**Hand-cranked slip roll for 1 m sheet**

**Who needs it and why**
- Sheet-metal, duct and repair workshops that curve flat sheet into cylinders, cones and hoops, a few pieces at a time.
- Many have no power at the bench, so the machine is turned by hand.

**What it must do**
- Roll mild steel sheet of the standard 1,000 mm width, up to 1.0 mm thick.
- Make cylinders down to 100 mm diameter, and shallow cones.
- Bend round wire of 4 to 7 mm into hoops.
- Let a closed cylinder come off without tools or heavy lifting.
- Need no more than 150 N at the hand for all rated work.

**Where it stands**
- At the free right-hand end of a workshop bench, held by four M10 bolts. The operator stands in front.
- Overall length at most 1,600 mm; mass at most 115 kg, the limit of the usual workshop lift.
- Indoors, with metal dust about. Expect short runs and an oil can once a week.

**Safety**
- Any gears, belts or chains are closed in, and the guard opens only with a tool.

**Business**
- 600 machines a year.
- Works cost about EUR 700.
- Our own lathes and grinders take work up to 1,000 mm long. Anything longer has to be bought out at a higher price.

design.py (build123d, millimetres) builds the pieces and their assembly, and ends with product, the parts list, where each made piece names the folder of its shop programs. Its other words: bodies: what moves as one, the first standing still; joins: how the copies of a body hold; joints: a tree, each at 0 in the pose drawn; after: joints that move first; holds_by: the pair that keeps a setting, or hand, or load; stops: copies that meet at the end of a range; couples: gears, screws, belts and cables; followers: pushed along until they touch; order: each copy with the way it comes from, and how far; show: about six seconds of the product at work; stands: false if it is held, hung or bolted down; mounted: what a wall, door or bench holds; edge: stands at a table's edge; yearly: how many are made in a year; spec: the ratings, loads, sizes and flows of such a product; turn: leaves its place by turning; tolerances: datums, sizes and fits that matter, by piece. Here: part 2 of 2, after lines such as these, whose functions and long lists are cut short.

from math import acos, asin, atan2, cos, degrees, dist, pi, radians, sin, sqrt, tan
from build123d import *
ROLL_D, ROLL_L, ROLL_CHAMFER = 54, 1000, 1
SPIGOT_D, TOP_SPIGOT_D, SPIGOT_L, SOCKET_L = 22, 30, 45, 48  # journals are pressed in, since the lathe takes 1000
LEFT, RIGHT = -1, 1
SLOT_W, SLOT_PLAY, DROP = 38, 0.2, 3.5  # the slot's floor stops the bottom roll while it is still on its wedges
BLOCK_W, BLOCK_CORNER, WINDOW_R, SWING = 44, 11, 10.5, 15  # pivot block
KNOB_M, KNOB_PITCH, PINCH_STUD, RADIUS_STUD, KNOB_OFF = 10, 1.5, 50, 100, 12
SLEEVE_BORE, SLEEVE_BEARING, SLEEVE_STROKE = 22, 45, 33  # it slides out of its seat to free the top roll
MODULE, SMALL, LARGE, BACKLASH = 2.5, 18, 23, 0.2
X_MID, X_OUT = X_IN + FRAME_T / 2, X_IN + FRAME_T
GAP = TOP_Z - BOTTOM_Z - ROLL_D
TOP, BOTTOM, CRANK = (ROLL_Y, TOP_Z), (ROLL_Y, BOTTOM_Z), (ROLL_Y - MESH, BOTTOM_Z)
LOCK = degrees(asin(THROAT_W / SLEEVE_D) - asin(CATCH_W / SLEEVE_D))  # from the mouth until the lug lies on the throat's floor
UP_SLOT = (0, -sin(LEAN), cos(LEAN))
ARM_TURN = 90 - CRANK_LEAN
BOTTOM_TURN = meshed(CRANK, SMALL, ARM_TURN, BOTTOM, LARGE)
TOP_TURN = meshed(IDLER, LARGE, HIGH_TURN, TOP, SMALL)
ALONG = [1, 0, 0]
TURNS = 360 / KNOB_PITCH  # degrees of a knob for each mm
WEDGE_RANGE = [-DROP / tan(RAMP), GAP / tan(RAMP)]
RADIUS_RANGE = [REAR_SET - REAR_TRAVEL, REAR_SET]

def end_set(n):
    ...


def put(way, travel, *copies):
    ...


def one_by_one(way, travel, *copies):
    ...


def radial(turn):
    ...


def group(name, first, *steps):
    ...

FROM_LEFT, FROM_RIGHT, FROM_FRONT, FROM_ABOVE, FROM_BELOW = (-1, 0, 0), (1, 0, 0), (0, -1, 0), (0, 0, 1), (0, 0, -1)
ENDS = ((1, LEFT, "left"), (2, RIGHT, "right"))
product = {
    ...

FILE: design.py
    "stops": [
        {"joint": "pinch.slide", "at": GAP, "between": ["Grooved roll-1", "Top roll-1"]},
        {"joint": "pinch.slide", "at": -DROP, "between": ["Guide block-1", "Left frame-1"]},
        *[{"joint": "radius.slide", "at": end, "between": ["Guide block-3", "Left frame-1"]} for end in RADIUS_RANGE],
        {"joint": "swing", "at": SWING, "between": ["Pivot block-1", "Left frame-1"]},
        {"joint": "sleeve.turn", "at": 0, "between": ["Sleeve-1", "Right frame-1"]},
        {"joint": "sleeve.slide", "at": 0, "between": ["Sleeve-1", "Right frame-1"]},
        {"joint": "sleeve.slide", "at": SLEEVE_STROKE, "between": ["Sleeve-1", "End washer-5"]},
    ],
    "couples": [
        {"follows": "bottom roll", "drive": "crank", "ratio": -SMALL / LARGE, "between": ["Drive wheel-1", "Small gear-3"]},
        {"follows": "lower idler", "drive": "bottom roll", "ratio": -SMALL / LARGE, "between": ["Idler gear-1", "Small gear-2"]},
        {"follows": "upper idler", "drive": "lower idler", "ratio": -1, "between": ["Idler gear-2", "Idler gear-1"]},
        {"follows": "top roll", "drive": "upper idler", "ratio": -LARGE / SMALL, "between": ["Small gear-1", "Idler gear-2"]},
    ],
    "followers": [
        *[{"joint": f"{end} wedge", "between": [f"Wedge-{n}", f"Pinch stud-{n}"], "toward": -1} for n, _, end in ENDS],  # sent back by the roll's weight on its ramp
        {"joint": "pinch.slide", "between": ["Guide block-1", "Wedge-1"], "toward": -1},
        {"joint": "pinch.turn", "between": ["Guide block-2", "Wedge-2"], "toward": -1},
        {"joint": "radius.slide", "between": ["Guide block-3", "Radius stud-1"], "toward": -1},
        {"joint": "radius.turn", "between": ["Guide block-4", "Radius stud-2"], "toward": -1},
    ],
    "order": [
        group("left frame", "Left frame-1", put(FROM_LEFT, 30, "Crank bush-1"), put(FROM_RIGHT, 30, "Crank bush-2"), put(FROM_RIGHT, 60, "Guide block-1", "Guide block-3")),
        group("right frame", "Right frame-1", put(FROM_RIGHT, 30, "Crank bush-3"), put(FROM_LEFT, 60, "Guide block-2", "Guide block-4")),
        group("top roll", "Top roll-1", put(FROM_LEFT, 50, "Pivot journal-1"), put(FROM_RIGHT, 50, "Sleeve journal-1"), put(FROM_LEFT, 90, "Pivot block-1")),
        group("bottom roll", "Grooved roll-1", put(FROM_LEFT, 50, "Drive journal-1"), put(FROM_RIGHT, 50, "Plain journal-1")),
        group("rear roll", "Grooved roll-2", put(FROM_LEFT, 50, "Plain journal-2"), put(FROM_RIGHT, 50, "Plain journal-3")),
        group("crankshaft", "Crank tube-1", put(FROM_LEFT, 60, "Pinion stub-1"), put(FROM_RIGHT, 60, "Crank stub-1")),
        group("crank", "Crank arm-1", put(FROM_LEFT, 20, "Crank hub-1"), put(FROM_RIGHT, 20, "Grip-1"), put(FROM_RIGHT, 80, "Spindle-1")),
        *[group(f"idler {n}", f"Idler gear-{n}", put(FROM_LEFT, 30, f"Needle cup-{n}", f"Needles-{n}")) for n in (1, 2)],
        {"put": ["Base-1"]},  # on trestles, which leave the bolts free
        put(FROM_ABOVE, 20, "@left frame"),
        *[put(FROM_BELOW, 70, f"{piece}-1", f"{piece}-2") for piece in ("Frame washer", "Frame lock washer", "Frame bolt")],
        *one_by_one(FROM_RIGHT, 120, "@bottom roll", "@rear roll", "@crankshaft"),  # their free ends lie on a block until the right frame is on
        put(FROM_RIGHT, 210, "@right frame"),  # the frames line up on the crankshaft, and all four bolts are tightened once it turns freely
        *[put(FROM_BELOW, 70, f"{piece}-3", f"{piece}-4") for piece in ("Frame washer", "Frame lock washer", "Frame bolt")],
        {**put(FROM_RIGHT, 100, "@top roll"), "turn": {"at": [-X_MID, *TOP], "axis": FROM_BELOW, "angle": 10}},
        group("pivot screw", "Pivot screw-1", put(FROM_BELOW, 50, "Pivot nut-1")),
        put(FROM_ABOVE, 50, "@pivot screw"),  # run down until the roll's free end just meets the throat's ramp, then locked
        {**put(FROM_RIGHT, 90, "Sleeve-1"), "turn": {"at": [X_OUT, *TOP], "axis": ALONG, "angle": -LOCK}},
        *one_by_one(FROM_RIGHT, 90, *end_set(5)),
        put(FROM_FRONT, 130, "Wedge-1", "Wedge-2"),
        put(FROM_LEFT, 60, "Idler shaft-1"),
        put(FROM_FRONT, 70, "Idler set screw-1"),
        *[put(radial(turn), 8, f"Key-{n}") for n, turn in ((1, TOP_TURN), (2, BOTTOM_TURN))],
        *one_by_one(FROM_LEFT, 60, "Small gear-2", "@idler 1", "@idler 2", "Small gear-1"),
        *[put(radial(turn), 8, f"Key-{n}") for n, turn in ((3, ARM_TURN), (4, BOTTOM_TURN))],
        *one_by_one(FROM_LEFT, 40, "Drive wheel-1", "Small gear-3"),
        *[put(FROM_LEFT, 50, *copies) for copies in zip(*map(end_set, (1, 2, 3, 4)))],
        put(FROM_LEFT, 90, "Cover-1"),
        put(FROM_FRONT, 20, "Lock washer-6", "Lock washer-7"),
        put(FROM_FRONT, 20, "Cover screw-1", "Cover screw-2"),
        *[put(FROM_FRONT, 50, f"Pinch knob-{n}", f"Pinch stud-{n}") for n in (1, 2)],
        *[put([-v for v in UP_SLOT], RADIUS_STUD, f"Radius knob-{n}", f"Radius stud-{n}") for n in (1, 2)],
        put(FROM_RIGHT, 30, "@crank"),
        put(radial(ARM_TURN - 90), 12, "Hub set screw-1"),
    ],
    "show": [
        {"move": {"left pinch knob": WEDGE_RANGE[1] / 2 * TURNS, "right pinch knob": WEDGE_RANGE[1] / 2 * TURNS}, "seconds": 0.7},
        {"move": {"left radius knob": 4 * TURNS, "right radius knob": 4 * TURNS}, "seconds": 0.8},
        {"move": {"crank": 720}, "seconds": 2.5, "steady": True},
        {"move": {"sleeve.turn": -LOCK}, "seconds": 0.4},
        {"move": {"sleeve.slide": SLEEVE_STROKE}, "seconds": 0.5},
        {"move": {"swing": SWING}, "seconds": 1.4},
    ],
    "stands": False, "mounted": ["Base-1"], "edge": [1, 0, X_OUT + 40],  # bolted down at a bench's end
    "tolerances": {"Top roll": {"features": [{"at": [TOP_SPIGOT_D / 2, 0, side * (ROLL_L - SPIGOT_L) / 2], "size": "H7", "ra": 0.8} for side in (LEFT, RIGHT)]}},
    "spec": {
        "size": [1425, None, None],
        "work": [{"drive": "crank", "by": "arm", "out": "top roll", "travel": 360 * SMALL / LARGE, "newtons": 34000}],
        "loads": [{"joint": "crank", "newton_metres": 30}, {"on": "Grooved roll-2", "newtons": 1900, "way": [-v for v in UP_SLOT]},
                  {"on": "Grooved roll-1", "newtons": 5600, "way": FROM_BELOW}, {"on": "Top roll-1", "newtons": 6800, "way": FROM_ABOVE}],  # bending 1000 x 1 mild steel
    },
}
